**Background**

Plants that bag mortar and cement still stack many of their pallets by hand. A bag weighs up to 50 kg, the air is dusty and staff are hard to find. A maker of industrial robots wants to sell these plants a floor-standing palletizing robot arm with a bag gripper, ready to anchor beside a conveyor. It is a middle-priced machine: price counts, but a stopped line costs the buyer more.

**Goals**

- Carry 185 kg at the tool flange, gripper included, at a reach of 3,143 mm from the turning axis, so that buyers can fit heavier grippers later.
- Fill pallets of up to 1,200 x 1,200 mm, 150 mm high, whose centres lie 1.9 m from the axis, to a stack height of 1.8 m. Pallets may stand all round the robot.
- Keep the load level at all times, and turn it by at least 270° either way.
- Reach top speeds of 120°/s in the main axes and 270°/s at the flange.
- Repeat a position within 1 mm.
- Grip bags 60 to 170 mm thick.
- Drop neither arm nor bag when power or air fails.

**Constraints**

- Bags arrive on rollers 50 mm in diameter at 70 mm pitch, and are picked up from there.
- The tool flange follows ISO 9409-1-160-6-M10.
- Supply: 400 V three-phase, 3 kW mean power, and air at 6 bar. The controller has its own cabinet.
- Mass with stand and gripper: 1,900 kg at most.
- Floor fixings within 1,250 x 1,250 mm, on concrete.
- Cement dust and condensation, two shifts a day.
- Volume: 400 a year. The maker machines, welds and assembles heavy equipment. This volume can't pay for hardened-steel forming dies, and large pieces must suit its existing milling machines.

# The design

**What the pallet asks of the arm**

With the gripper shut, its lowest point is about 0.5 m under the flange, and the tips swing 0.02 m lower as it opens. The first layer therefore needs the flange at about 0.68 m. Carrying a bag over a finished stack needs about 2.4 m. Bag centres lie between 1.5 and 2.35 m from the turning axis.

A gantry would do this, but to cover a circle of 3,143 mm radius it needs a frame over 6 m wide. An arm needs one foot. I use a 1,220 mm lower arm and a 1,300 mm forearm. With 165° between them they span 2,498 mm. The shoulder stands 390 mm out and the flange 255 mm beyond the wrist, which adds up to 3,143 mm.

The shoulder is 620 mm above its mounting face. On the floor, the far bag of the top layer would need a span of 2,582 mm, which is out of reach. A 1,100 mm stand puts the shoulder at 1,720 mm, near the middle of the wrist's working heights.

**Keeping the bag level without a motor**

A tilting motor at the wrist would have to hold 185 x 9.81 x 0.255 = 463 N m all day, and would add its mass at the far end. Two parallelogram loops do it with no power: a rear link along the lower arm, an elbow plate, and a front link along the forearm. At the forearm's upper limit the front link stands only 15° off its short side, and the load puts 463 / (0.53 x sin 15°) = 3.4 kN into it.

**Keeping the forearm's drive off the elbow**

The forearm's motor and reducer weigh 43 + 78 = 121 kg. At the elbow they would add 121 x 9.81 x 1.22 = 1,450 N m to the shoulder. I put them at the shoulder, opposite the lower arm's drive, where they turn a 550 mm crank. A drive rod passes the motion to the forearm's tail.

The rod shares its plane with the lower arm's hub, which has a radius of 184 mm. At the elbow's hard stop, with 170° between the arms, the rod's pin line passes 170 mm from the hub's centre, so a straight rod would hit it. The rod is bowed about 180 mm to the rear.

**Torque, axis by axis**

- **Turret (J1).** The reducer limits it to 4,900 N m rated and 12,250 peak. The payload alone has 185 x 3.143² = 1,830 kg m², which the peak torque speeds up at 6.7 rad/s². The arm's own inertia lowers that.
- **Lower arm (J2).** The payload asks 185 x 9.81 x 1.22 = 2,210 N m. With the arm's own weight I estimate 5,350, still to be tested. The motor gives 48 x 161 x 0.85 = 6,570 N m and the reducer bears 6,600, so I rate the axis at 6,550.
- **Forearm (J3).** The payload asks 185 x 9.81 x 1.3 = 2,360 N m, from a second drive of the same kind.
- **Flange (J4).** 8 x 75 x 0.85 = 510 N m, limited to 490 by the reducer.

All four reducers are bought cycloidal units with their own main bearings. At 4,000 rpm the ratio of 161 gives 149°/s. Rated torque lasts only to 1,800 rpm, or 67°/s, so the controller slows heavy loads.

**Iron near the shoulder, aluminium from the elbow on**

At 400 a year, sand casting suits the large hollow shapes: patterns are affordable and cores make the cavities. Turret, crank, lower arm, drive rod and links are ductile iron. Base and motor plates are grey iron. The lower arm is a box of about 220 x 176 mm with 15 mm walls. At its core holes, J2's whole peak torque of 16,400 N m gives about 35 MPa, before the holes' own stress concentration.

Forearm, elbow plate and wrist housing are heat-treated A356, because every kilogram there loads the lower arm's drive at the full 1,220 mm. Iron with the same walls would weigh about 2.6 times as much. The slender front link stays in iron.

The castings ask for 1.5° of draft, 3 mm of machining stock and raised seats. Sheet and plate parts are laser-cut, and shafts, rings and caps are turned.

**Nine pivots in cement dust**

Plain bushes would wear and let the flange drift. Each passive pivot has taper roller bearings, set without play, behind lip seals, with grease nipples. One seal of each grease room faces outward, so spent grease leaves and dust stays out.

**Lines through turning joints**

Motor leads, encoder cables and air rise through an 82 mm bore in the turret's drive. They twist over 610 mm, which is 295° a metre at either end of travel. At the elbow the wrist's lines run along the pivot's axis inside a hollow shaft. At the flange a rotary union with one air way and twelve slip rings carries air and signals, so nothing twists over its ±360°.

**Taking a bag from between rollers**

Suction fails on dusty paper, and side clamps squeeze a soft bag out of shape. Two jaws with eight tines each swing under the bag. The 12 mm tines stand 70 mm apart, which leaves 4 mm each side in the 20 mm gaps between rollers. A plate presses the bag from above.

At 1.5 g a 50 kg bag and the plate's 483 N make 1,219 N. If all of it sat at the tips, each tine would bear 1,219 / 16 x 0.17 = 13 N m, or 76 MPa, which is modest for 42CrMo4. Swung sideways at 1.5 g, the bag asks about 125 N m of a jaw, an estimate still to be tested. The jaw's 63 mm cylinder holds 1,870 x 0.086 = 161 N m. At full reach J1's 140°/s would make 1.9 g and 120°/s makes 1.4 g, so the controller keeps every swing with a gripped bag within 1.5 g. If power fails in mid-swing, J1's brake may stop the arm harder than that; whether the jaws then keep the bag is to be tested. The valves keep their position without power, and a check valve on each jaw cylinder traps the air.

**Stopping a turret that passes a full turn**

A fixed lug would cost some of the ±180°. A hanging pawl, which a post in the base pushes against either of two lugs, lets the turret run a few degrees past 180° both ways. The post folds and takes up 5 kJ. At full reach and 140°/s the payload alone brings 1,830 x 2.44² / 2 = 5.4 kJ, so before release the post must grow or J1 get a safety-rated speed limit. Polyurethane buffers end the other main travels.

**Stand, assembly and service**

A welded frame warps, so its top plate is milled loose and screwed on over shims. Base, turret, crank, lower arm, forearm, wrist, links and gripper follow in that order. The two main harnesses are laid next, before clips, connector panel, the forearm's rubber plugs and covers, and part at connectors under the turret's duct. The gripper comes off whole by eight screws. An 8 mm gauge pin resets J1, J2 and J3, and a gauge in the wrist housing resets J4.

**Check against the brief**

- Reach: met, 3,143 mm. Payload: to be tested; by estimate it takes, with the arm's own weight, 82 % of J2's rating.
- Pallet and stack: met, at the near and far bags of the first and top layers; J2 needs -20 to 75° of its -44 to 100°, J3 -104 to -13° of its -126 to 10°.
- Level load: met, by the two levelling loops.
- All-round work and flange turn: met, ±180° and ±360°.
- Top speeds: met without a load, 140 and 305°/s; with 185 kg not shown. At 120°/s J2's 9 kW give about 3,650 N m continuously, and a level arm asks 5,350. Whether the motor's overload covers the rest has to be worked out and tested, or J2 needs a larger motor.
- Repeatability: to be tested. I estimate that J1's rated torque sways the tool by 1.5 mm, so the arm must settle before it releases.
- Bag thickness: met, about 55 to 195 mm, for bags up to about 360 mm wide.
- Power failure: met for the arm; J2's and J3's brakes hold 70 x 161 = 11,270 N m each, twice J2's estimated load of 5,350. The grip on a bag while the brakes stop a fast swing is to be tested. Air failure: the check valves hold the jaws; to be tested.
- Rollers: met on size, with 4 mm each side of a tine; picking up from a running line is to be tested. Flange standard: met.
- Supply: met for 400 V and 6 bar; the mean power of 3 kW is to be tested.
- Tooling: met, no forming dies; whether the milling machines take the large castings is open. The forearm is about 1,980 mm long, and the maker has yet to give the machines' travels.
- Mass: to be tested; 1,705 kg by estimate.
- Floor fixings: met on size, 1,094 mm square; the pull on the twelve M20 anchors in concrete is still to be calculated.
- Dust, condensation and two-shift life: dust is missed at the forearm; the rest is to be tested, once the life of reducers, pivots and twisting lines has been calculated. Through open hand holes dust would reach the harness, so rubber plugs, cut from 8 mm sheet and bedded in sealant, fill the three hand holes and the core hole under the tail. Sealant also stops the tooling holes, and is cut when a clip must be reached. Dust still gets in at the slot where the harness leaves the forearm, and through the near end of the hollow elbow shaft. How to close both round the harness, which must stay free to twist in that shaft, has to be worked out before release; the model has neither closure. Only the drain is to stay open.
- Price: not costed.

A weak spot stays open: a loaded crash into J2's stop at top speed is caught but may bend the near cheek, so turret and reducer need inspection afterwards. The cheek's stress in that crash must be found before release, and the cheek thickened to suit.

Two others have a remedy. The small buffers between the arms hold only a creeping arm, so the controller needs a safety-rated limit on the angle between the arms, which stops a fast, loaded arm short of them. It is to read the safety-rated encoders in J2's and J3's motors. The stopping angle is to be measured before release, and may cost speed near full reach. Some cut edges, mostly on the turret, are drawn square and could cut a hand; a note on the drawings, not in the model yet, must have each within a hand's reach broken by 0.4 mm with a file, which costs some handwork.

design.py (build123d, millimetres) builds the pieces and their assembly, and ends with product, the parts list, where each made piece names the folder of its shop programs. Its other words: bodies: what moves as one, the first standing still; joins: how the copies of a body hold; joints: a tree, each at 0 in the pose drawn; loops: pins that close a linkage; couples: gears, screws, belts and cables; followers: pushed along until they touch; order: each copy with the way it comes from, and how far; show: about six seconds of the product at work; stands: false if it is held, hung or bolted down; mounted: what a wall, door or bench holds; pushed: stays until it is moved on; yearly: how many are made in a year; spec: the ratings, loads, sizes and flows of such a product; drives: what moves each axis; tools: tool points with their payload; harnesses: wires and cables with their ends, holds and runs, cut to length; tolerances: datums, sizes and fits that matter, by piece. Part 1 of 5:

FILE: design.py
"""Four-axis palletizing robot, 185 kg at 3143 mm, on a welded stand, with a clamshell bag gripper.

The arm's pieces are drawn in side view: X along the link, Y across it, Z along the pivots toward the near side.
Drives are drawn along Z, from the reducer's output face toward the motor.
"""
import functools
import math
from types import SimpleNamespace as Sizes

from build123d import *


def polar(radius, angle):
    return radius * math.cos(math.radians(angle)), radius * math.sin(math.radians(angle))


def circle_of(diameter, count, start=0.0):
    return [polar(diameter / 2, start + 360 * k / count) for k in range(count)]


# ---------------------------------------------------------------- axes and links
SHOULDER_OUT, SHOULDER_UP = 390, 620  # J2, from J1 and from the top of the stand
LOWER_ARM, FOREARM, CRANK = 1220, 1300, 550
TAIL_ANGLE = 8  # the forearm's tail, and so the crank, stand above the forearm's line
TAIL = polar(CRANK, TAIL_ANGLE)
REAR_PIVOT = polar(550, 28)  # short side of the lower levelling loop
FRONT_PIVOT = polar(530, 155)  # short side of the upper levelling loop
WRIST_OUT, WRIST_DOWN = 255, 159  # the tool face, from the wrist pivot
J2_POSE, J3_POSE = 16, -25  # from upright, and from level
J2_RANGE, J3_RANGE = (-44, 100), (-126, 10)
TURNS = {"J1": [-180, 180], "J4": [-360, 360]}
ELBOW_STOP, OVERRUN = 170, 0.5  # the widest angle between the arms; the other hard stops stand this far beyond the controller's limits
PAYLOAD = 185

# ---------------------------------------------------------------- workshop standards
DRAFT, STOCK, LEAD_IN = 1.5, 3, 1  # castings: draft angle, machining stock, chamfer at each seat
EDGE_BREAK, FINGER_HOLE = 0.4, 30  # cut edges that a hand meets are chamfered, in plates also round the openings over this width
PITCH = {3: 0.5, 4: 0.7, 5: 0.8, 6: 1, 8: 1.25, 10: 1.5, 12: 1.75, 16: 2, 20: 2.5}
TAP_DRILL = {3: 2.5, 4: 3.3, 5: 4.2, 6: 5, 8: 6.8, 10: 8.5, 12: 10.2, 16: 14, 20: 17.5}
CLEARANCE = {3: 3.4, 4: 4.5, 5: 5.5, 6: 6.6, 8: 9, 10: 11, 12: 13.5, 16: 17.5, 20: 22}
SCREW_HEAD = {3: (5.5, 2.5), 4: (7, 3), 5: (8.5, 4), 6: (10, 5), 8: (13, 6), 10: (16, 8), 12: (18, 10), 16: (24, 14), 20: (30, 17)}  # ISO 4762: head, key
SLIP, EASY = 0.04, 0.16  # play on the diameter: of spigots, and of those in circle-milled seats
TIGHT, SNUG = 0.04, 0.02  # interference of pressed shafts and cups (p6, P7); that of thin ball bearings on their hubs (m5), and the play of their outer rings and of ground pins (g6)
DOWEL_GRIP = 0.03  # the hole that holds a dowel is reamed this much under size
CORD, GLAND_WIDTH, GLAND_DEPTH = 2, 2.8, 1.6  # O-rings: squeezed 20 %, glands filled to 70 %
RING_SUNK = GLAND_DEPTH - CORD / 2
SEAL_LIP, SEAL_GAP = 2, 3  # every lip seal is pressed home on a shoulder: its least thickness, and its play round the shaft
GASKET, DOWEL, DRAIN_RING, PLUG = 2, (8, 20), 14, 10  # rubber sheet; ISO 8734; the O-ring round a grease outlet; the M10 x 1 plug that shuts it

# ---------------------------------------------------------------- passive pivots
PIVOT_GAP = 6  # between two links
SHIM = 0.5  # under the caps of each fork; chosen from 0.3 to 0.8 at assembly, it sets the preload
CAP_FLANGE, CAP_FLOOR, CAP_PLAY, PIN_HEAD, SHAFT_HEAD = 9, 3.5, 0.2, 6, 8


def pivot(**given):
    """Two taper roller bearings and a lip seal. Heights are from the face of the link that holds the pin or shaft."""
    p = Sizes(**given)
    p.throat = p.ring + SEAL_GAP
    p.cone = PIVOT_GAP + SEAL_LIP + p.seal_width + LEAD_IN  # back of the first cone, and the seal ring's length
    p.middle = p.cone + p.width  # back of the first cup
    p.shoulder = p.middle - p.cup
    p.end = p.middle + p.spacer + p.width  # back of the second cone
    p.top = p.end + 2  # cap face of an eye with both bearings
    p.spigot = p.top - p.end + p.width - p.cup
    p.ear = p.middle + p.spigot - SHIM  # cap face of a fork's ear with one bearing
    p.cap_holes = circle_of(p.cap_circle, p.cap_screws, 180 / p.cap_screws)
    return p


# ISO 355 bearings and DIN 3760 seals behind the black caps
# Their mounting sizes keep the cages free: small_face is da, cup_back Da, cage Db, cage_room Ca.
SMALL = pivot(name="32008", bore=40, outside=68, width=19, cup=14.5, spacer=4, small_face=46, cup_back=61, cage=65, cage_room=4, grams=270, ring=50, seal=62, seal_width=7,
              cap=96, cap_circle=82, cap_screws=4, cap_screw=5, boss=60, socket=30, host=58, draw_screw=(12, 100), sink=21)
MEDIUM = pivot(name="32012", bore=60, outside=95, width=23, cup=17.5, spacer=6, small_face=67, cup_back=87, cage=91, cage_room=4, grams=590, ring=70, seal=85, seal_width=8,
               cap=134, cap_circle=115, cap_screws=6, cap_screw=6, boss=74, socket=40, host=66, draw_screw=(16, 110), sink=30, nut=(80, 14), nut_ring=6, way=42, fork=66,
               set_screw=(55, 35, 110))
LARGE = pivot(name="32016", bore=80, outside=125, width=29, cup=22, spacer=8, small_face=90, cup_back=114, cage=120, cage_room=6, grams=1270, ring=90, seal=110, seal_width=12,
              cap=172, cap_circle=150, cap_screws=8, cap_screw=6, boss=106, nut=(105, 18), nut_ring=16, way=56, fork=100, set_screw=(76, 50, 180))
RING_FOOT = (72, 4)  # spreads the draw screw's 60 kN (130 N m) over the aluminium castings
# each pivot's grease nipple: its heading and radius
GREASED = Sizes(rear=(-90, 63), front=(-90, 57), rod=(170, 76), tail=(60, 73.5), horn=(150, 62), plate=(-135, 125), elbow=(0, 105), wrist=(90, 74))
ELBOW_WINDOW, WRIST_CLOCKED = 140, -20  # the turn of each shaft in the forearm
NUT_PITCH, DOG = 2, (5.5, 4)  # KMK lock nuts; the point of the ISO 4028 M8 screw that clocks each shaft
SHAFT_WINDOW = (66, 36)  # the harness leaves the elbow shaft inside the forearm
END_CAP = (62, 8)  # shuts the elbow shaft's far end, between the cable way and the bearing's grease
SHAFT_WAIST = Sizes(depth=3, half=38, ramp=8)  # the shaft is relieved here, so that only its lands touch the bores
LINER = Sizes(shell=2.6, wall=3, play=0.2, wrap=65)

# faces across the arm, from its middle plane
CARRIER_Z = 150  # output faces of the shoulder reducers
CRANK_Z = -88
ROD_Z = CRANK_Z + 70
PLATE_Z = 174
FRONT_LINK_Z = 189
HORN_Z = FRONT_LINK_Z - 60
REAR_LINK_Z = 293

# ---------------------------------------------------------------- drives
CRANKS = (0, 120, 240)  # a reducer's crankshafts; the carrier's posts stand between them
# two-stage cycloidal reducers, in the sizes of their class; spent grease leaves through the carrier (drain: radius, angle, bore)
WAIST = Sizes(name="J1", grams=112000, rated=4900, flange=470, flange_z=(95, 125), circle=440, screws=16, screw=12, body=410, pilot=(400, 20), carrier=340, top=128, bore=96,
              pins=52, pin_circle=376, pin=11, throw=2.5, disc_z=42, disc=21, eccentric=60, ball=17, module=2.5, sun=57, planet=42, gear_z=(131, 147),
              post=[(95, 0), (140, -24), (152, 0), (140, 24)], post_round=18, output=[(140, a) for a in (-24, -8, 8, 24)], output_screw=16, face_ring=130,
              drain=(155, 24, 8))
SHOULDER = Sizes(name="Shoulder", grams=78000, rated=6600, flange=370, flange_z=(85, 112), circle=350, screws=18, screw=12, body=324, pilot=None, carrier=270, top=118, bore=36,
                 pins=40, pin_circle=296, pin=12, throw=2.25, disc_z=41, disc=22, eccentric=56, ball=15, module=1.75, sun=18, planet=72, gear_z=(121, 135),
                 post=[(84, 0), (116, -15), (116, 15)], post_round=14, output=[(84, 0), (116, -15), (116, 0), (116, 15)], output_screw=16, face_ring=260,
                 drain=(118, -22, 8))
HAND = Sizes(name="J4", grams=12500, rated=490, flange=222, flange_z=(52, 66), circle=204, screws=8, screw=8, body=184, pilot=(180, 10), carrier=146, top=68, bore=49,
             pins=40, pin_circle=166, pin=6, throw=1.25, disc_z=26, disc=10, eccentric=26, ball=8, module=1.25, sun=54, planet=30, gear_z=(70, 78),
             post=[(42, 0), (61, -18), (61, 18)], post_round=9, output=[(61, -18), (61, 18)], output_screw=10, face_ring=80, drain=(58, -22, 6))
CARRIER_SEAT = 4  # each carrier's spigot sits this deep in its link
WAIST_DOWEL = Sizes(at=polar(100, 60), d=10, length=40)  # leads the turret onto the base
MAIN_MOTOR = Sizes(name="Main", grams=43000, side=174, corner=115, flange=18, length=290, cap=(165, 60), spigot=114.3, circle=200, screw=12, shaft=35, out=58, key=10, socket=40)
WRIST_MOTOR = Sizes(name="Wrist", grams=9000, side=130, corner=83, flange=12, length=135, cap=(120, 42), spigot=110, circle=145, screw=8, shaft=24, out=45, key=8, socket=17)
MOTOR_SPIGOT, MOTOR_COLLAR, KEY_PROUD, SOCKET_OUT = 4, 6, 3, 16
KEYWAY_PLAY = 0.1  # a hardened hub's keyway is broached this much over the key, so that it slides on after the quench; the end screw clamps the hub
WAIST_HEADING = -32
# spur stages from the offset motors to the hollow suns; sockets is the motor's turn in its stage
WAIST_STAGE = Sizes(reducer=WAIST, motor=MAIN_MOTOR, module=3, wheel=94, pinion=26, z=(163, 188), sun_flange=180, circle=156, screw=8, bearing=("6822", 110, 140, 16),
                    roof=191, deck=222, tube=(90, 82), tube_end=-20, tube_flange=122, tube_circle=109, seal=(110, 12), heading=WAIST_HEADING,
                    inlet=(120, 128), pad=[(158, -97, 20), (277, -22, 20), (202, 97, 20), (120, 128, 20), (0, 0, 64)], sockets=180 - WAIST_HEADING, lid=8)
HAND_STAGE = Sizes(reducer=HAND, motor=WRIST_MOTOR, module=2, wheel=84, pinion=26, z=(88, 106), sun_flange=104, circle=90, screw=5, bearing=("6811", 55, 72, 9),
                   roof=111, deck=134, tube=(45, 39), tube_end=-12, tube_flange=80, tube_circle=66, seal=(62, 8), heading=70,
                   inlet=(-40, 58), pad=[(110, 0, 87), (95, 104, 16), (-40, 58, 14), (0, 0, 44), (110, -1, 87), (221, -37, 16)], sockets=0, lid=4)
WHEEL_SEAT, BACKLASH, TUBE_FLANGE, END_WASHER = 3, 0.15, 6, 3
MOTOR_PLATE = Sizes(outside=386, skirt=88, bolt_face=134, room=296, room_top=140, crown=320, crown_top=154, boss=232, throat=160, throat_top=184, deck=202, inlet=106, flats=(97, 104))
INPUT_HUB = 56
# the rotary union in the J4 tube, and the plate by which the tool flange turns its rotor
SWIVEL = Sizes(body=38, head=24, neck=10, rotor=34, collar=6, flats=28, end=-18, ports=9, plate=(86, 2), screws=circle_of(72, 2))

# ---------------------------------------------------------------- castings
# An outline is a belt round circles (x, y, radius), anticlockwise; a negative radius is a hollow.
BASE = Sizes(front=-326, rear=480, half=305, foot=38, body=226, height=135, wall=18, deck=25, seat=40, rib=30, spot_face=40,
             bolts=[(x, y) for x in range(-240, 400, 200) for y in (-268, 268)], dowels=[(-190, -268), (310, 268)], dowel=(16, 40), window=(360, 80), window_z=62, drain_z=104)
HATCH = Sizes(x=(-180, 312), half=178, floor=14, lap=20, screw_lap=11, thickness=2, drains=[(-150, -150), (282, 150)], drain=4)  # in the base's floor
BOARD = Sizes(size=(120, 80), holes=(110, 70), at=(232, 118), z=98, thickness=1.6)  # under the base's deck
ZERO_BLOCK = Sizes(x=365, thickness=25, half=[(56, 0), (56, 30), (30, 30), (10, 118)], screws=(-44, 44))
# An axis is zeroed with a gauge pin through two reamed holes: J1 at the turret's tail, J2 and J3 from under its nose, J4 by a gauge in the wrist
ZERO = Sizes(pin=8, depth=12, heading=261, entry=289, nose=84, crank_z=-123, wrist=(-110, -66))
BASE_CLIP, AXIS_CLIP = (205, 55), 85  # x and z of the post; x of the standoff
EARTH_SCREWS = [(x, -130, 96) for x in range(190, 300, 22)]
# J1 turns more than once round, so its stop is a pawl that the post swings over against either of two lugs
WAIST_STOP = Sizes(x=50, face=251, pivot_z=318, radius=20, length=125, thickness=25, lean=33, lug=(72, 22), screw=(20, 40, 16, 22), sunk=13, thread=40,
                   pad=163, pockets=[(240, 312, -312, -284), (446, 540, -322, -284)])
# The post bears 2.3 times J1's rated torque. Beyond that it folds above its shank, at 43 to 66 kN, and takes up 5 kJ; the pedestal, loaded 12 below its mouth, then bears about 110 MPa.
STOP_POST = Sizes(d=40, shank=50, sunk=105, top=228, play=0.1, cone=(-12, 5), groove=(42, 8, 85), puller=(12, 20), pedestal=(-14, 134, -325), pedestal_top=124, set_screw=35)

TURRET_FLOOR = BASE.height - CARRIER_SEAT + WAIST.flange_z[1] - SHOULDER_UP
CHEEK = Sizes(hub=214, inner=180, frame=250, outer=290, recess=392, panel=278, pocket=264, rim=310)
CHEEK_NOSE = [(0, 0, CHEEK.hub), (10, -170, 125), (170, -314, 45)]
NEAR_CHEEK = [*CHEEK_NOSE, (560, -344, 15), (830, -110, -300), (*REAR_PIVOT, 58), (345, 262, -65)]
CHEEK_WINDOW = [(318, -30, 98), (228, -128, 36), (235, -238, 22), (381, -238, 22), (381, 46, 22)]
CHEEK_PANELS = [[(172, 178, 12), (225, 100, 12), (305, 100, 12), (305, 174, 12)], [(345, 100, 12), (400, 100, 12), (400, 172, 12), (345, 173, 12)]]
CHEEK_POCKET = [(-18, -236, 12), (140, -300, 12), (160, -296, 12), (150, -255, 12), (108, -208, 12)]
CHEEK_RIM = [(-130, -174, 12), (10, -170, 128), (170, -314, 48), (566, -350, 12), (170, -314, -24), (10, -170, -104)]
CHEEK_RIB = [(132, -158, 10), (176, -210, 10)]
# Inside, a buttress carries the hub down to the apron and the drum. J1's rated torque stresses it to 50 MPa, and sways the tool by 1.5 mm
CHEEK_BUTTRESS = [(0, 0, CHEEK.hub - 6), (10, -170, 119), (170, -314, 39), (330, -338, 15), (330, -290, 15), (235, -238, -28), (228, -128, -42)]
TURRET_POCKETS = Sizes(inside=[(-22, -216, 13), (160, -284, 18), (152, -186, 18)], inside_depth=40,
                       under=[[(176, -234, 20), (318, -248, 11), (268, -238, 19)], [(607, -157, 17)]], under_depth=50)
LUG = (12, 251, 40)
FAR_CHEEK = [*CHEEK_NOSE, (440, -344, 15), (385, -90, -170), (10, 0, 206), (105, 234, -35), (*LUG[:2], 48), (-77, 244, -35)]
FAR_POCKET = [(30, -245, 20), (155, -300, 20), (155, -200, 20)]
TABLE = Sizes(lift=7, thickness=40, drum=240, tail=380, tail_half=60, tail_thickness=26)
# At J2's front stop and J3's lower one a striker on the hub meets the buffers on the turret's nose, 218 from the axis. All links have room for 3.9 degrees more,
# in which each buffer is squeezed by half and takes up about 1.5 kJ; the loaded arm brings 2.3 kJ at top speed, the forearm 1.3 kJ.
BUFFER, SHOULDER_BUFFER = Sizes(d=40, height=30, stud=(8, 20)), Sizes(d=80, height=30, stud=(12, 20), z=(-32, 72))
STRIKER = Sizes(at=(130, 195), lean=35, outline=[(38, -76, 8), (38, -8, 8), (-70, -8, 8)], arm=(-73, 130), crank=(-153, -86), root=(-58, -124, 8))  # X along its face
NOSE = Sizes(block=[(-38, 36, 6), (40, 36, 6), (36, 52, 8), (-10, 100, 8), (-40, 78, 6)], beam=[(-35, 39, 6), (8, 39, 6), (-13, 94, 8), (-37, 76, 6)], near=118)  # in the striker's frame
APRON = Sizes(slope=-24, below=241, ends=(78, 293), thickness=28, seat=148)  # the sloping floor under the arm's hub, with the rear buffers

# Rows of a hollow link: x, from y, to y, from z, to z
ARM_ROWS = [(0, -160, 168, -76, 144), (215, -95, 168, -76, 144), (355, -58, 162, -76, 100), (745, -58, 162, -76, 100),
            (900, -62, 160, -155, 155), (1100, -94, 128, -155, 155), (LOWER_ARM, -100, 100, -155, 155)]
ARM = Sizes(wall=15, corner=24, hub=184, hub_far=-80, web=36, slot=930, holes=(330, 510, 690), hole=76, buffers=[(860, -45), (860, 45)], pad=175, heel=(-74, 116), back_z=20)
FOREARM_ROWS = [(-FOREARM, -56, 50, -56, 56), (-1200, -98, 24, -58, 58), (-1100, -96, 32, -61, 61), (-900, -54, 78, -66, 66), (-700, -12, 126, -70, 70),
                (-500, 28, 178, -75, 75), (-300, 62, 228, -80, 80), (-100, 78, 260, -83, 83), (100, 84, 264, -76, 80), (250, 82, 240, -52, 66),
                (400, 56, 195, -24, 50), (TAIL[0], 22, 136, -7, 42)]
FOREARM_LUG = [(0, 0, 88), (150, 140, 40), (-170, 135, 40)]
BEAM = Sizes(wall=12, corner=26, lug=94, hub=64, hand_holes=(-1000, -610, -300), hand_hole=(130, 70), core_hole=(240, 90, 36), clips=(-610, -300), drain=(-1225, 8))
TAIL_FLOOR = Sizes(x=250, wall=20)  # the drive rod bends the tail most at its core hole, so the floor swells there and the hole lies lengthwise
HOLE_PLUG = Sizes(thickness=8, sunk=7, lean=13)  # rubber, bedded in sealant; its middle lies this deep in the wall, and leans with the forearm's top
# The harness leaves the forearm by a slot in its far wall, and bends round the wrist's pivot in conduit, so nothing twists there
CABLE_WAY = Sizes(slot=[(-835, 25, 23), (-745, 45, 23)], post=(-985, -12, 98))
ELBOW_PLATE = [(0, -10, 128), (250, 90, 100), (*REAR_PIVOT, 56), (365, 190, 90), (-35, 290, -160), (*FRONT_PIVOT, SMALL.boss + 2)]
PLATE_POCKETS = [[(-385, 172, 38), (-150, 62, 44)], [(165, 70, 44), (375, 195, 52)]]
PLATE = Sizes(far=198, parting=232, near=241, web=15, panel=5)
# The harness lies on the elbow's axis for 325 mm. It is clamped with J3 at mid travel, and so twists by 210 degrees a metre each way.
PLATE_CLIP_Z, PLATE_CLIP_ANGLE = 370, 45
CRANK_OUTLINE = [(0, 0, 173), (410, -40, 80), (CRANK, 0, 66), (395, 115, -105)]
CRANK_POCKET = [(0, 0, 143), (400, -55, 36), (330, 180, -195)]
ROD_OUTLINE = [(0, 0, MEDIUM.boss + 2), (250, 58, 300), (790, 202, 440), (LOWER_ARM, 0, 62), (800, 273, -400), (300, 105, -230)]
ROD_POCKETS = [[(54, -111, 26), (250, 58, 282), (520, -205, 16), (520, -160, 16), (300, 105, -248)],
               [(572, -160, 16), (572, -205, 16), (790, 202, 422), (1125, -62, 22), (800, 273, -418)]]
ROD = Sizes(half=26, web=14)
REAR_LINK = Sizes(depth=56, half=18, clips=(330, 640, 950))
FRONT_LINK = Sizes(depth=46, half=18)
WRIST_WALL = [(0, 0, 70), (-120, 190, -110), (*FRONT_PIVOT, 46), (-462, 165, 36), (-352, 0, 28), (-290, -30, 40)]
WRIST_WINDOWS = [[(-250, 40, 10), (-150, 40, 10), (-250, 100, 10)], [(-335, 40, 10), (-305, 40, 10), (-305, 125, 10), (-415, 170, 10)]]
WRIST_EAR = [(0, 0, 70), (-110, -24, 14), (-110, -54, 14)]
WRIST = Sizes(wall=104, drum=114, lobe=46, pad=24, ribs=(-265, -205, -145, -95))
WRIST_RIMS = [[(-428, 228, 6), (-178, 78, 6)], [(-478, 146, 6), (-366, -10, 6)], [(-278, 42, 6), (-278, 108, 6)]]
WRIST_LEDGE = [(-292, -64, 8), (-80, -64, 8)]
# tooling holes, through which each casting is screwed to the mill's fixture plate
TOOLING = Sizes(d=6.6, turret=[(40, -240), (120, -255), (-22, 225), (46, 225), (300, 140), (470, 100), (465, -150)],
                table=[(170, 125), (182, 150), (245, 234), (275, 236), (545, 215), (520, 232), (172, -130), (195, -162), *[(x, z) for x in (665, 695, 725) for z in (-35, 35)]],
                crank=[(-158, 0), (0, 158), (0, -158), (250, -50), (400, -55)], arm=[*[polar(157, a) for a in (100, 180, 260)], (1085, -35), (1085, 65)],
                rod=[(150, -178), (400, -185), (700, -185), (1000, -135)], forearm=[(-1190, -40), (-700, 55), (-120, 125), (110, 125), (330, 145)],
                plate=[(-370, 165), (-170, 70), (190, 85), (360, 185)], rear=[(x, 0) for x in (150, 480, 800, 1070)], front=[(x, 0) for x in (130, 480, 820, 1160)],
                wrist=[(-125, 45), (-235, 14), (-320, 14), (-448, 160)])

# ---------------------------------------------------------------- covers and cable clips
CLIP_FOOT, STANDOFF = 2, 36
ARM_BUNDLE, MOTOR_BUNDLE, WAIST_BUNDLE, TRUNK_BUNDLE, TOOL_BUNDLE = 25, 18, 31, 43, 14  # bores of the P-clips


def clip_offset(bundle):
    """The middle of a P-clip's bundle from its screw: aside, and up."""
    return bundle / 2 + 9, bundle / 2 + CLIP_FOOT


DUCT_Z = 326
DUCT_CLIPS = [(490, 30, 90), (486, -195, 90)]  # x, y, heading; the wrist's lines are plugged between them
DUCT_MOTOR_CLIP = (208, -280, 0)  # and its like on the far cheek
LINK_CLIP_Y = -14
PLATE_CLIPS = [(Rot(0, 0, PLATE_CLIP_ANGLE) * Pos(along, -clip_offset(ARM_BUNDLE)[0])).position for along in (132, 168)]
WRIST_CLIP, TOOL_CLIP = HAND_STAGE.pad[-1][:2], HAND_STAGE.pad[1][:2]
# A pan: its flat outline, the edges that fold down, their depth, its holes (x, y, d)
DUCT = Sizes(thickness=2, outline=[(187, -297), (476, -297), (516, -257), (516, 50), (416, 50), (416, -150), (416, -227), (187, -227)], folds=(0, 1, 2, 4), depth=70,
             holes=[(x, y, 7.5) for x, y, _ in (*DUCT_CLIPS, DUCT_MOTOR_CLIP)])
LINK_COVER = Sizes(thickness=2, outline=[(300, -25), (980, -25), (980, 22), (300, 22)], folds=(0, 2), depth=34, holes=[(x, LINK_CLIP_Y, 7.5) for x in REAR_LINK.clips])
ELBOW_POSTS = (1, 3, 4, 6)  # the cover ring's screws that are standoffs
ELBOW_COVER = Sizes(thickness=2, outline=[(-76, -77), (104, -77), (104, 77), (-76, 77), (-112, 41), (-112, -41)], folds=(0, 2, 3, 4, 5), depth=128,
                    holes=[(*LARGE.cap_holes[k], 7.5) for k in ELBOW_POSTS])
# A pipe on a gasket shuts the J1 tube. The harness twists inside it, over the 610 mm from its bend in the base to the gland on top
RISER = Sizes(pipe=(57, 47), ends=(-4, 321), aside=10, flange=WAIST_STAGE.lid - GASKET, thread=(50, 1.5, 18))
CONDUIT_GLAND = Sizes(stub=14, hexagon=(60, 10), body=56, length=58, grip=24)
CABLE_BRACKET = Sizes(thickness=8, outline=[(0, 235), (92, 235), (124, 200), (124, 145), (172, 145), (172, 320), (124, 320), (92, 285), (0, 285)], turn=-15,
                      clips=[(142, 305), (142, 160)])  # welded to the pipe, with X outward from its wall
PANEL = Sizes(size=(410, 116), thickness=4, screws=[(x, y) for x in (-193, 0, 193) for y in (-50, 50)],
              power=(-108, 0, 112, 36), signal=(0, 12, 25), air=(0, -26, 16.5), battery=(112, 0, 74, 74),
              power_screws=(130, 35), signal_screws=(24, 24), battery_screws=(86, 56))

# ---------------------------------------------------------------- stand
STAND = Sizes(side=850, height=1100, top=25, tube=80, wall=6, top_rail=120, rail_z=410, foot=280, foot_plate=20, gusset=(115, 380, 200, 12), opening=(560, 420), opening_x=58,
              skim=(660, 2))
LEG_AT = (STAND.side - STAND.tube) / 2 - 8
FOOT_SHIFT = 30
# The top is milled loose and screwed to two bars on the welded frame. Shims, chosen from 0.5 to 3.5 with a feeler gauge, take up what the frame has warped
SEAT_BAR = Sizes(width=STAND.side - 2 * LEG_AT, thickness=20, screws=range(-375, 376, 250), shim=(60, 2))

# ---------------------------------------------------------------- tool flange and gripper
FLANGE = Sizes(outside=200, circle=160, screws=6, screw=10, pilot=100, pilot_depth=6, pin=10, pin_lengths=(20, 10), thickness=19)  # ISO 9409-1-160-6-M10
ADAPTER = Sizes(height=55, bore=88, slot=56, slot_depth=40, foot=(264, 15), circle=240, screws=(25, 55), dowels=40)  # its foot lets the gripper come off whole
TOP_PLATE = Sizes(x=(-235, 155), half=275, thickness=12, window=(190, 84), window_y=155)
GRIP_BEAM = Sizes(side=40, length=760, x=130)
# A shut jaw holds 160 N m; a 50 kg bag swung at 1.5 g under the hold-down plate asks 125.
JAW = Sizes(y=140, z=-243, shaft=30, plate=15, lug=20, arm=20, open=50, lever=95, bar=(70, -162), lane=70, anchor=234, pin=16, key=(8, 7, 20), keyway=4)
JAW_CLAMP = Sizes(reach=38, half=18, slit=2, screw=29)  # each swing arm is keyed, and pinched on its shaft by an M8 screw
# A tine's plain shank bears the bag's 10.7 N m at 63 MPa. A cross screw near its top, where little of that is left, keeps and clocks it
TINE = Sizes(d=12, count=8, pitch=70, leg=90, foot=170, bend=24, play=0.1, screw_z=-6)
TINE_BAR = Sizes(length=560, width=60, thickness=20, screws=36)
BLOCK = Sizes(thickness=20, width=80, screws=50, bush=34, collar=(42, 2))
PRESSER = Sizes(thickness=3, outline=[(-230, -85), (230, -85), (230, 85), (-230, 85)], folds=(0, 2), depth=28, holes=[(0, -24, 9), (0, 24, 9)])
GUIDED = Sizes(body=(48, 112, 200), stroke=150, plate=12, rods=39, screws=[(0, -22), (0, 22)])  # guided cylinder, bore 32, for bags 55 to 195 thick
AIR = Sizes(bore=63, stroke=80, side=75, body=201, cap=36, tail=32, rod=20, ports=(49, 216))  # ISO 15552
VALVES = Sizes(size=(56, 130, 48), x=-200, screws=[(0, -54), (0, 54)], outlets=(-18, 0, 18))
TOP_Z = -ADAPTER.height - TOP_PLATE.thickness  # underside of the gripper's top plate
SWING_ARM_X = GRIP_BEAM.x + BLOCK.thickness / 2 + BLOCK.collar[1] + 0.5
LEVER_PIN = polar(JAW.lever, 90 - JAW.open / 2)  # with the jaw shut
CYLINDER_Z = JAW.z + LEVER_PIN[1]


# ================================================================ features that the pieces share
UP = (Align.CENTER, Align.CENTER, Align.MIN)
DOWN = (Align.CENTER, Align.CENTER, Align.MAX)
FLIP = Rot(180, 0, 0)


def at(x=0.0, y=0.0, z=0.0, turn=0.0):
    return Pos(x, y, z) * Rot(0, 0, turn)


def spots(points, z=0.0, frame=Location(), flip=False):
    return [frame * at(x, y, z) * (FLIP if flip else Location()) for x, y in points]


def belt(wheels, inset=0.0):
    """The face inside a belt that runs anticlockwise round circles (x, y, radius)."""
    wheels = [(Vector(x, y), radius - inset) for x, y, radius in wheels]
    if len(wheels) == 1:
        return Face(Wire.make_circle(wheels[0][1], Plane(wheels[0][0])))
    spans = []
    for (a, p), (b, q) in zip(wheels, wheels[1:] + wheels[:1]):
        heading = math.atan2((b - a).Y, (b - a).X) + math.asin((p - q) / (b - a).length)
        out = Vector(math.sin(heading), -math.cos(heading))
        spans.append((a + out * p, b + out * q))
    edges = []
    for (start, end), (following, _) in zip(spans, spans[1:] + spans[:1]):
        edges += [Edge.make_line(start, end), Edge.make_tangent_arc(end, end - start, following)]
    face = Face(Wire(edges))
    return face if face.normal_at().Z > 0 else -face


def slab(wheels, parting, *ends, edge=0.0):
    """A cast body, widest at the parting, that tapers to each of its ends and has rounded edges there."""
    halves = []
    for end in ends:
        half = Solid.extrude_taper(belt(wheels), (0, 0, abs(end - parting)), DRAFT)
        if edge:
            half = half.fillet(edge, half.faces().sort_by(Axis.Z)[-1].edges())
        halves.append((half if end > parting else half.mirror(Plane.XY)).translate((0, 0, parting)))
    return halves[0].fuse(*halves[1:]) if halves[1:] else halves[0]


def boss(x, y, radius, parting, *ends, edge=0.0):
    return slab([(x, y, radius)], parting, *ends, edge=edge)


def blend(casting, radius, which=Select.NEW):
    """Foundry fillets in the hollow corners that the last feature made, or in all."""
    part, sides, hollow = casting.part, {}, []
    middles = [edge @ 0.5 for edge in casting.edges(which)]
    for face in part.faces():
        for edge in face.edges():
            sides.setdefault(edge, []).append(face)
    for edge, faces in sides.items():
        if len(faces) == 2 and edge @ 0.5 in middles:
            a, b = (face.normal_at(edge @ 0.5) for face in faces)
            hollow += [edge] * (a.dot(b) < 0.9 and part.is_inside(edge @ 0.5 + (a - b).normalized() * 0.2))
    fillet(hollow, radius)


def lands(part, place):
    """The flat faces that lie at a place, with its Z out of them."""
    plane = Plane(place)
    return [face for face in part.faces().filter_by(GeomType.PLANE)
            if face.normal_at().dot(plane.z_dir) > 0.9999 and abs(plane.to_local_coords(face.center()).Z) < 0.01]


def wide_openings(face):
    return [wire for wire in face.inner_wires() if wire.length > math.pi * FINGER_HOLE]


def break_edges(piece, places, openings=False):
    """Chamfers the outlines of the faces at these places."""
    for place in places:
        chamfer([edge for face in lands(piece.part, place) for wire in (face.outer_wire(), *wide_openings(face) * openings) for edge in wire.edges()], EDGE_BREAK)


def rim_at(part, place):
    """The outline of the round boss that is faced at a place."""
    return min((face.outer_wire() for face in lands(part, place)), key=lambda wire: (wire.bounding_box().center() - place.position).length)


def break_rims(piece, places):
    for place in places:
        rim, c = rim_at(piece.part, place).edge(), EDGE_BREAK
        corners = (rim.radius - 2 * c, 0, c), (rim.radius + c, 0, c), (rim.radius + c, 0, -2 * c)
        add(Plane(rim.arc_center, z_dir=Plane(place).z_dir) * Solid.revolve(Face(Wire.make_polygon(corners)), 360, Axis.Z), mode=Mode.SUBTRACT)


def break_along(a, b):
    """Chamfers the level, straight edge from a to b."""
    section = Plane(a, x_dir=(0, 0, 1), z_dir=b - a) * Face(Wire.make_polygon(circle_of(2 * EDGE_BREAK, 4)))
    add(Solid.extrude(section, b - a), mode=Mode.SUBTRACT)


def break_ends(bar, axis):
    ends = bar.edges().group_by(axis)
    chamfer(ends[0] + ends[-1], EDGE_BREAK)


def both_faces(thickness):
    return [at(z=thickness), FLIP]


def window(wheels, parting, reach):
    """Cuts a cast opening, narrowest at the parting."""
    grown = [(x, y, radius + reach * math.tan(math.radians(DRAFT))) for x, y, radius in wheels]
    add([slab(grown, parting + way * reach, parting) for way in (1, -1)], mode=Mode.SUBTRACT)


def section(row, corner, wall=0.0):
    """A hollow link's section: a box with round corners whose sides lean in from the parting at z = 0."""
    x, y0, y1, z0, z1 = row
    lean = math.tan(math.radians(DRAFT + 0.5))
    edges = []
    for z, (a, b) in ((z1 - wall, (y0 + wall, y1 - wall)), (z0 + wall, (y1 - wall, y0 + wall))):
        radius, across, up = min(corner - wall, 0.42 * abs(z)), math.copysign(1, b - a), math.copysign(1, z)
        side, knee = across * lean * (abs(z) - radius), z - up * radius
        p = [Vector(x, *q) for q in ((a, 0), (a + side, knee), (a + side + across * radius, z), (b - side - across * radius, z), (b - side, knee), (b, 0))]
        edges += [Edge.make_line(p[0], p[1]), Edge.make_tangent_arc(p[2], p[2] - p[3], p[1]).reversed(), Edge.make_line(p[2], p[3]),
                  Edge.make_tangent_arc(p[3], p[3] - p[2], p[4]), Edge.make_line(p[4], p[5])]
    return Wire(edges)


def row_at(rows, x):
    a, b = next((a, b) for a, b in zip(rows, rows[1:]) if a[0] <= x <= b[0])
    return [u + (v - u) * (x - a[0]) / (b[0] - a[0]) for u, v in zip(a, b)]


def turned(*corners, mode=Mode.ADD):
    """Revolves the outline (diameter, z) about Z; a third number chamfers that corner."""
    points = [Vector(c[0] / 2, 0, c[1]) for c in corners]
    outline = []
    for k, (corner, p) in enumerate(zip(corners, points)):
        outline += [p + (q - p).normalized() * corner[2] for q in (points[k - 1], points[(k + 1) % len(points)])] if corner[2:] else [p]
    revolve(Face(Wire.make_polygon(outline)), Axis.Z, mode=mode)


def cut_round(places, *corners):
    """Cuts a stepped hole (diameter, depth) down from each place."""
    outline = [(0, 0, -corners[0][1]), *[(d / 2, 0, -depth) for d, depth in corners if d], (0, 0, -corners[-1][1])]
    with Locations(*places):
        add(Solid.revolve(Face(Wire.make_polygon(outline)), 360, Axis.Z), mode=Mode.SUBTRACT)


def drilled(places, d, depth):
    cut_round(places, (d, 0), (d, depth))


def pointed(places, d, depth):
    """A blind hole that ends in the drill's point."""
    cut_round(places, (d, 0), (d, depth), (0, depth + 0.3 * d))


def faced(places, d):
    cut_round(places, (d, -2 * STOCK), (d, 0))


def sunk(places, screw, head_depth, depth):
    wide = SCREW_HEAD[screw][0] + 1.5 + SCREW_HEAD[screw][0] % 1
    cut_round(places, (math.floor(wide), 0), (math.floor(wide), head_depth), (CLEARANCE[screw], head_depth), (CLEARANCE[screw], depth))


def tapped(places, d, depth):
    """A blind thread, with the tap drill three pitches deeper."""
    cut_round(places, (d, 0), (d, depth), (TAP_DRILL[d], depth), (TAP_DRILL[d], depth + 3 * PITCH[d]))


def bored(place, *steps):
    """A seat with a lead-in; each step is a diameter and the depth at which it ends, and a third number gives it a lead-in of its own."""
    corners, depth = [], 0
    for d, end, *lead in ((*steps[0], LEAD_IN), *steps[1:]):
        corners += [*([(d + 2 * lead[0], depth), (d, depth + lead[0])] if lead else [(d, depth)]), (d, end)]
        depth = end
    cut_round([place], *corners)


def radial(heading, radius, z=0.0):
    """A place on a round face, with its Z outward."""
    return at(z=z, turn=heading) * at(radius) * Rot(0, 90, 0)


def port(place, thread, depth):
    """A grease way with a fine thread at its mouth."""
    cut_round([place], (thread, -1), (thread, 11), (thread - 1, 11), (thread - 1, depth), (0, depth + 0.3 * (thread - 1)))


def nipple_place(place, p, spot, ear=False):
    """Grease enters an eye through the outer spacer, and an ear between seal and bearing."""
    return place * radial(*spot, p.cone + 3 if ear else p.middle + p.spacer / 2)


def seal_steps(p, face):
    return (p.cage, face - p.cone), (p.seal, face - PIVOT_GAP - SEAL_LIP, LEAD_IN), (p.throat, face)


def eye_faces(place, p):
    """The cap's face and the back of an eye."""
    return [place * at(z=p.top), place * at(z=PIVOT_GAP) * FLIP]


def bearing_seat(place, p, nipple):
    """Both faces, cup seat, seal seat, cap screws and grease way of an eye; place lies on the other link's face."""
    faced(eye_faces(place, p), 2 * p.boss)
    bored(place * at(z=p.top), (p.outside - TIGHT, p.top - p.shoulder), *seal_steps(p, p.top))
    tapped(spots(p.cap_holes, p.top, place), p.cap_screw, 13)
    port(nipple_place(place, p, nipple), 6, nipple[1] - p.cage / 2 + 1)


def ear_seat(place, p, nipple):
    """The same in a fork's ear, whose one cup is set by the cap and stays clear of the shoulder."""
    faced([place * at(z=p.ear)], 2 * p.boss + 8)
    bored(place * at(z=p.ear), (p.outside - TIGHT, p.ear - p.shoulder + 1), *seal_steps(p, p.ear))
    tapped(spots(p.cap_holes, p.ear, place), p.cap_screw, 13)
    port(nipple_place(place, p, nipple, ear=True), 6, nipple[1] - p.cage / 2 + 1)


def ears(frame, p):
    """The near and the far ear of a fork."""
    return [frame * side * at(z=p.fork) for side in (Location(), FLIP)]


def pin_seat(place, p):
    """The socket of an overhung pin, and the thread of the screw that draws it in."""
    bored(place, (p.bore, p.socket))
    drilled([place], p.draw_screw[0], p.host + STOCK)


def tooling_holes(places):
    cut_round(places, (TOOLING.d, -400), (TOOLING.d, 400))


def pin_boss(x, y, radius, p, face, parting, *back):
    """The cast boss of a pin's socket, hollowed to the machining stock."""
    add(boss(x, y, radius, parting, face + STOCK, *back))
    add(boss(x, y, p.bore / 2 - STOCK, face + STOCK + 1, max(face - p.socket + STOCK, parting + STOCK)), mode=Mode.SUBTRACT)


def cored(x, y, finished, parting, reach):
    """The cast hole under a bore."""
    window([(x, y, finished / 2 - STOCK - reach * math.tan(math.radians(DRAFT)))], parting, reach)


def gear_face(module, teeth, turn=0.0):
    """Involute teeth of 20 degrees, the first one centred on +X."""
    pitch = module * teeth / 2
    base, root, tip = pitch * math.cos(math.radians(20)), pitch - 1.25 * module, pitch + module

    def half_angle(radius):
        roll = math.acos(min(base / radius, 1))
        return math.degrees((math.pi * module / 2 - BACKLASH) / (2 * pitch) + math.tan(math.radians(20)) - math.radians(20) - math.tan(roll) + roll)

    radii = [max(base, root), (max(base, root) + tip) / 2, tip]
    edges = []
    for k in range(teeth):
        middle = turn + 360 * k / teeth
        rise, fall = ([polar(r, middle + way * half_angle(r)) for r in radii] for way in (-1, 1))
        feet = [polar(root, middle + a) for a in (-half_angle(root), half_angle(root), 360 / teeth - half_angle(root))]
        edges += [Edge.make_three_point_arc(*rise), Edge.make_line(rise[2], fall[2]), Edge.make_three_point_arc(*fall[::-1]), Edge.make_line(*feet[1:])]
        if base > root:
            edges += [Edge.make_line(feet[0], rise[0]), Edge.make_line(fall[0], feet[1])]
    return Face(Wire(edges))


def prism(face, z0, z1, mode=Mode.ADD):
    extrude(face.translate((0, 0, z0)), z1 - z0, dir=(0, 0, 1), mode=mode)


def centre_distance(stage):
    return stage.module * (stage.wheel + stage.pinion) / 2


def output_holes(r):
    return [polar(radius, crank + 60 + angle) for crank in CRANKS for radius, angle in r.output]


def drain_holes(r):
    return [polar(r.drain[0], crank + r.drain[1]) for crank in CRANKS]


def outlet(frame, r, radius, below):
    """The mouth of the radial way that meets a carrier's first drain; frame is the drive's."""
    return frame * radial(r.drain[1], radius, -below)


def hub_drain(frame, r, radius, below):
    pointed([frame * at(*drain_holes(r)[0])], r.drain[2], below + 2)
    port(outlet(frame, r, radius, below), PLUG, radius - r.drain[0] + 1)


def case_holes(r):
    return circle_of(r.circle, r.screws, 180 / r.screws)


def motor_holes(m):
    return circle_of(m.circle, 4, 45)


def motor_seats(frame, stage, z=0.0):
    """The four screws of a hollow drive's motor."""
    return spots(motor_holes(stage.motor), z, frame * at(centre_distance(stage), 0, stage.deck, stage.sockets))


def tube_holes(stage):
    return circle_of(stage.tube_circle, 3, 60)


def grid(x, y, across, up):
    return [(x + i * across / 2, y + j * up / 2) for i in (-1, 1) for j in (-1, 1)]


def cast_pad(frame, stage, below):
    """The raised seat of a hollow drive's motor, tube and grease inlet."""
    add(frame * slab([(x, y, radius + 0.5) for x, y, radius in stage.pad], stage.deck - below, stage.deck + STOCK))


def gear_case(frame, stage):
    """Machines the grease room of a hollow drive: reducer seat and wheel bearing below, motor, tube and inlet above."""
    r, m, (_, hub, race, width) = stage.reducer, stage.motor, stage.bearing
    floor = r.flange_z[1]
    add(frame * Solid.extrude(belt(stage.pad, -1).translate((0, 0, stage.deck)), (0, 0, STOCK + 1)), mode=Mode.SUBTRACT)
    faced([frame * at(z=floor) * FLIP], r.flange + 14)
    bored(frame * at(z=floor) * FLIP, (r.pilot[0], stage.roof - floor), (race + SNUG, stage.z[1] + 2 + width + 0.5 - floor, LEAD_IN), (stage.tube[0], stage.deck - floor))
    tapped(spots(case_holes(r), floor, frame, flip=True), r.screw, 2 * r.screw + 2)
    motor = frame * at(centre_distance(stage), 0, stage.deck)
    bored(motor, (m.spigot, MOTOR_SPIGOT + 1), (stage.module * (stage.pinion + 2) + 8, stage.deck - stage.z[0] + 15))
    tapped(motor_seats(frame, stage), m.screw, m.screw + 8)
    drilled([frame * at(z=stage.deck)], stage.tube[0] + 2 * GLAND_WIDTH, GLAND_DEPTH)
    tapped(spots(tube_holes(stage), stage.deck, frame), 5, 9)
    drilled([frame * at(*stage.inlet, stage.deck)], 6, stage.deck - stage.roof)


# the drives' frames in the turret and in the wrist housing
WAIST_IN_TURRET = at(SHOULDER_OUT, TURRET_FLOOR - WAIST.flange_z[1]) * Rot(-90, 0, 0) * at(turn=WAIST_STAGE.heading)
HAND_IN_WRIST = at(-WRIST_OUT, FLANGE.thickness - WRIST_DOWN) * Rot(-90, 0, 0) * at(turn=HAND_STAGE.heading)
WRIST_DECK = FLANGE.thickness - WRIST_DOWN + HAND_STAGE.deck
SIDES = (Location(), Rot(0, 180, 0))  # near and far
PANEL_IN_BASE = Plane((BASE.rear, 0, BASE.window_z), x_dir=(0, 1, 0), z_dir=(1, 0, 0)).location
BOARD_HOLES = grid(0, 0, *BOARD.holes)
BOARD_IN_BASE = at(*BOARD.at, BOARD.z) * FLIP
UNDER_DECK = BASE.height - CARRIER_SEAT - BASE.seat
WAIST_IN_BASE = at(z=BASE.height - CARRIER_SEAT, turn=WAIST_STAGE.heading)
BASE_DRAIN = (WAIST_IN_BASE * at(*drain_holes(WAIST)[1])).position
BASE_OUTLET = at(BASE_DRAIN.X) * radial(90, BASE.body - 2.5, BASE.drain_z)
BASE_CLIPS = [at(x, clip_offset(WAIST_BUNDLE)[0], z) * FLIP for x, z in (BASE_CLIP, (AXIS_CLIP, UNDER_DECK))]
EARTH_SEATS = [at(*spot) * FLIP for spot in EARTH_SCREWS]
HATCH_ENDS = HATCH.x[0] - HATCH.screw_lap, HATCH.x[1] + HATCH.screw_lap
HATCH_SCREWS = [(HATCH_ENDS[0] + i * (HATCH_ENDS[1] - HATCH_ENDS[0]) / 4, j * (HATCH.half + HATCH.screw_lap)) for i in range(5) for j in (-1, 0, 1) if j or i in (0, 4)]
PAWL_PLAY = WAIST_STOP.screw[1] - WAIST_STOP.sunk - WAIST_STOP.thickness  # the thickest plate to EN 10029 still swings
POST_IN_BASE = at(WAIST_STOP.x, -WAIST_STOP.face - (WAIST_STOP.thickness + PAWL_PLAY) / 2, STOP_POST.pedestal_top)
POST_SCREW = POST_IN_BASE * radial(-90, STOP_POST.groove[0] / 2 + STOP_POST.set_screw, -STOP_POST.groove[2])
PAWL_IN_TURRET = at(SHOULDER_OUT - WAIST_STOP.x, WAIST_STOP.pivot_z - SHOULDER_UP, -WAIST_STOP.face) * SIDES[1]
STRIKER_IN_ARM = at(*STRIKER.at, 0, STRIKER.lean)
STRIKER_AT_STOP = at(turn=90 + J2_RANGE[1] + OVERRUN) * STRIKER_IN_ARM
STRIKER_IN_CRANK = at(turn=J3_RANGE[0] - OVERRUN - TAIL_ANGLE) * STRIKER_AT_STOP
NOSE_SEATS = [STRIKER_AT_STOP * at(0, SHOULDER_BUFFER.height, z) * Rot(90, 0, 0) for z in (*SHOULDER_BUFFER.z, ZERO.crank_z)]
APRON_SEATS = [at(turn=APRON.slope) * at(APRON.seat, APRON.thickness / 2 - APRON.below, z) * Rot(-90, 0, 0) for z in SHOULDER_BUFFER.z]
CRANK_LOWEST = TAIL_ANGLE - J3_RANGE[1] - OVERRUN
CRANK_PAD = at(*CRANK_OUTLINE[1][:2], 0, -CRANK_LOWEST) * at(0, -CRANK_OUTLINE[1][2] - STOCK)  # level at J3's upper stop
CRANK_SEAT = at(turn=CRANK_LOWEST) * CRANK_PAD * at(0, -SHOULDER_BUFFER.height, ZERO.crank_z) * Rot(-90, 0, 0)
CHEEK_SCREW = min(motor_seats(WAIST_IN_TURRET, WAIST_STAGE), key=lambda seat: seat.position.X - seat.position.Z)  # the J1 motor's, beside the rear post; it is tapped from below
TAIL_ZERO = at(SHOULDER_OUT + ZERO_BLOCK.x, TURRET_FLOOR + TABLE.lift) * Rot(90, 0, 0)
NOSE_ZEROS = [radial(ZERO.heading, ZERO.entry, z) for z in (0, ZERO.crank_z)]
ARM_ZERO, CRANK_ZERO = radial(ZERO.heading - 90, ARM.hub), radial(ZERO.heading - TAIL_ANGLE, CRANK_OUTLINE[0][2], ZERO.crank_z)
WRIST_ZERO, FLANGE_ZERO = at(*ZERO.wrist) * Rot(90, 0, 0), radial(180, FLANGE.outside / 2, 11)
# each hub on its carrier: the drive's frame, the reducer, and the radius and depth of the grease outlet
ARM_HUB = at(z=CARRIER_Z, turn=-90 - J2_POSE), SHOULDER, ARM.hub - 3.5, 20
CRANK_HUB = at(turn=J3_POSE - TAIL_ANGLE) * SIDES[1] * at(z=CARRIER_Z), SHOULDER, CRANK_OUTLINE[0][2], 16
FLANGE_HUB = at(z=FLANGE.thickness, turn=HAND_STAGE.heading), HAND, FLANGE.outside / 2, 8
HUB_RIM = SHOULDER.carrier / 2 + 10
SHOULDER_SEAT = CARRIER_Z + SHOULDER.flange_z[0]
TURRET_POSTS = [*[at(x, y, DUCT_Z) for x, y, _ in (*DUCT_CLIPS, DUCT_MOTOR_CLIP)], at(*DUCT_MOTOR_CLIP[:2], -SHOULDER_SEAT) * SIDES[1]]
ARM_SEATS = [at(x, ARM.pad) * Rot(math.copysign(DRAFT, z), 0, 0) * at(z=z) * Rot(-90, 0, 0) for x, z in ARM.buffers]
TAIL_AT_STOP = polar(CRANK, TAIL_ANGLE - ELBOW_STOP)  # the forearm's tail behind the lower arm, with the elbow wide open; a buffer meets it
BACK_PAD = LOWER_ARM + TAIL_AT_STOP[0], TAIL_AT_STOP[1] + MEDIUM.boss + BUFFER.height - 1
BACK_SEAT = at(*BACK_PAD) * Rot(-DRAFT, 0, 0) * at(z=ARM.back_z) * Rot(90, 0, 0)
TABLE_TOOLING = [at(x, TURRET_FLOOR, z) * Rot(90, 0, 0) for x, z in TOOLING.table]

RISER_IN_TURRET = WAIST_IN_TURRET * at(z=WAIST_STAGE.deck + TUBE_FLANGE + GASKET, turn=-90 - WAIST_HEADING)  # X toward the near side
RISER_HOLES = circle_of(WAIST_STAGE.tube_circle, 3, 150 + WAIST_HEADING)
BRACKET_IN_TURRET = RISER_IN_TURRET * at(RISER.aside, turn=CABLE_BRACKET.turn) * at(RISER.pipe[0] / 2, CABLE_BRACKET.thickness / 2) * Rot(90, 0, 0)


def box_outline(x0, x1, y0, y1, radius):
    return [(x0 + radius, y0 + radius, radius), (x1 - radius, y0 + radius, radius), (x1 - radius, y1 - radius, radius), (x0 + radius, y1 - radius, radius)]


# ================================================================ castings, each as cast and as machined
@functools.cache
def cast_base():
    b, h, post = BASE, HATCH, STOP_POST
    with BuildPart() as base:
        add(slab(box_outline(b.front + 6, b.rear - 12, -b.half, b.half, 40), -STOCK, b.foot + STOCK, edge=5))
        add(slab(box_outline(b.front, b.rear - 4, -b.body, b.body, 30), -STOCK, b.height - 4, edge=14))
        blend(base, 8)
        pitch = b.bolts[2][0] - b.bolts[0][0]
        for x in [b.front + 40, *[x + pitch / 2 for x, _ in b.bolts[:-2:2]], b.rear - 42]:
            add(slab(box_outline(x - b.rib / 2, x + b.rib / 2, 8 - b.half, b.half - 8, 13), b.foot, b.height - 14, edge=8))
        blend(base, 5)
        add(slab(box_outline(*post.pedestal, 40 - b.body, 24), -STOCK, post.pedestal_top, edge=6))
        add(boss(0, 0, WAIST.body / 2, b.height - 10, b.height + STOCK))
        blend(base, 3)
        add(slab(box_outline(ZERO_BLOCK.x - 62, ZERO_BLOCK.x + 62, -18, 18, 6), b.height - 10, b.height + STOCK))
        blend(base, 3)
        add(POST_IN_BASE * boss(0, 0, post.shank / 2 - STOCK, 1, STOCK - post.sunk), mode=Mode.SUBTRACT)
        with Locations(PANEL_IN_BASE):
            Box(PANEL.size[0] + 4, PANEL.size[1] + 4, 24, align=DOWN)
        fillet(lands(base.part, PANEL_IN_BASE)[0].edges(), 1.5)
        # hollow, for the harness and the junction board, with a hatch in its floor
        add(slab(box_outline(b.front + b.wall, b.rear - 4 - b.wall, b.wall - b.body, b.body - b.wall, 24), h.floor + 10, b.height - 4 - b.deck, h.floor, edge=6), mode=Mode.SUBTRACT)
        add(slab(box_outline(*h.x, -h.half, h.half, 24), -STOCK, h.floor + 1), mode=Mode.SUBTRACT)
        add(boss(0, 0, WAIST.carrier / 2, b.height - 10, UNDER_DECK - STOCK))
        blend(base, 8)
        add([boss(BOARD.at[0] + x, BOARD.at[1] + y, 7, b.height - 10, BOARD.z - STOCK) for x, y in BOARD_HOLES])
        blend(base, 5)
        x, y, z = BASE_CLIPS[0].position
        add([boss(x, y, 14, b.height - 10, z - STOCK), slab([(*EARTH_SCREWS[k][:2], 10) for k in (0, -1)], b.height - 10, EARTH_SCREWS[0][2] - STOCK)])
        blend(base, 8)
        add(slab(box_outline(BASE_DRAIN.X - 16, BASE_DRAIN.X + 16, BASE_DRAIN.Y, b.body - 8, 4), b.height - 20, UNDER_DECK + 1))  # round the grease outlet
        cored(0, 0, WAIST_STAGE.tube[0] + SEAL_GAP, b.height + STOCK, 60)
        with BuildSketch(Plane(PANEL_IN_BASE)):
            RectangleRounded(*b.window, 8)
        extrude(amount=-40, mode=Mode.SUBTRACT)
    return base.part


def make_base():
    b, (seal, width), dowel = BASE, WAIST_STAGE.seal, WAIST_DOWEL
    with BuildPart() as base:
        add(cast_base())
        split(bisect_by=Plane.XY)
        faced([at(z=b.height)], WAIST.body + 10)
        faced([at(ZERO_BLOCK.x, 0, b.height)], 140)
        break_edges(base, [at(z=b.height)])
        break_edges(base, [FLIP], openings=True)
        faced([at(z=UNDER_DECK) * FLIP], WAIST.carrier + 10)
        bored(at(z=b.height), (WAIST.carrier, CARRIER_SEAT), (seal, CARRIER_SEAT + width + 2, LEAD_IN), (WAIST_STAGE.tube[0] + SEAL_GAP, b.height - UNDER_DECK))
        drilled(spots(output_holes(WAIST), 0, WAIST_IN_BASE), CLEARANCE[WAIST.output_screw], b.seat)
        drilled([WAIST_IN_BASE * at(*dowel.at)], dowel.d - DOWEL_GRIP, dowel.length / 2 + 4)
        pointed([Pos(BASE_DRAIN)], WAIST.drain[2], BASE_DRAIN.Z - b.drain_z + 2)
        port(BASE_OUTLET, PLUG, BASE_OUTLET.position.Y - BASE_DRAIN.Y + 1)
        faced(spots(b.bolts, b.foot), b.spot_face)
        drilled(spots(b.bolts, b.foot), CLEARANCE[20], b.foot)
        drilled(spots(b.dowels, flip=True), b.dowel[0], b.foot + STOCK)
        drilled(spots(HATCH_SCREWS, flip=True), 6, HATCH.floor)
        faced(spots(BOARD_HOLES, 0, BOARD_IN_BASE), 20)
        faced([BASE_CLIPS[0], *EARTH_SEATS], 30)
        tapped(spots(BOARD_HOLES, 0, BOARD_IN_BASE), 3, 8)
        tapped([*BASE_CLIPS, *EARTH_SEATS], 6, 14)
        tapped([at(ZERO_BLOCK.x + x, 0, b.height) for x in ZERO_BLOCK.screws], 8, 17)
        drilled([at(ZERO_BLOCK.x, 0, b.height)], ZERO.pin - DOWEL_GRIP, ZERO.depth)
        bored(POST_IN_BASE, (STOP_POST.shank, STOP_POST.sunk))
        cut_round([POST_SCREW], (8, -4), (8, STOP_POST.set_screw))
        tapped(spots(PANEL.screws, 0, PANEL_IN_BASE), 6, 12)
    return base.part


def turret_hollows(grown=0):
    """They keep the buttress, the motor's lobe and the post of the crank's buffer thin enough to freeze sound"""
    p, underside = TURRET_POCKETS, at(y=TURRET_FLOOR + TABLE.lift) * Rot(-90, 0, 0)
    inside, *under = ([(x, y, r + grown) for x, y, r in wheels] for wheels in (p.inside, *p.under))
    return [slab(inside, CHEEK.inner - 1, CHEEK.inner + p.inside_depth + grown, edge=8),
            WAIST_IN_TURRET * boss(centre_distance(WAIST_STAGE), 0, 43, WAIST_STAGE.deck + 2 * STOCK, WAIST_STAGE.z[0] - 12),
            *[underside * slab(pocket, -TABLE.lift - STOCK, p.under_depth + grown, edge=6) for pocket in under], CRANK_SEAT * boss(0, 0, 20 + grown, -135, grown - 45, edge=8)]
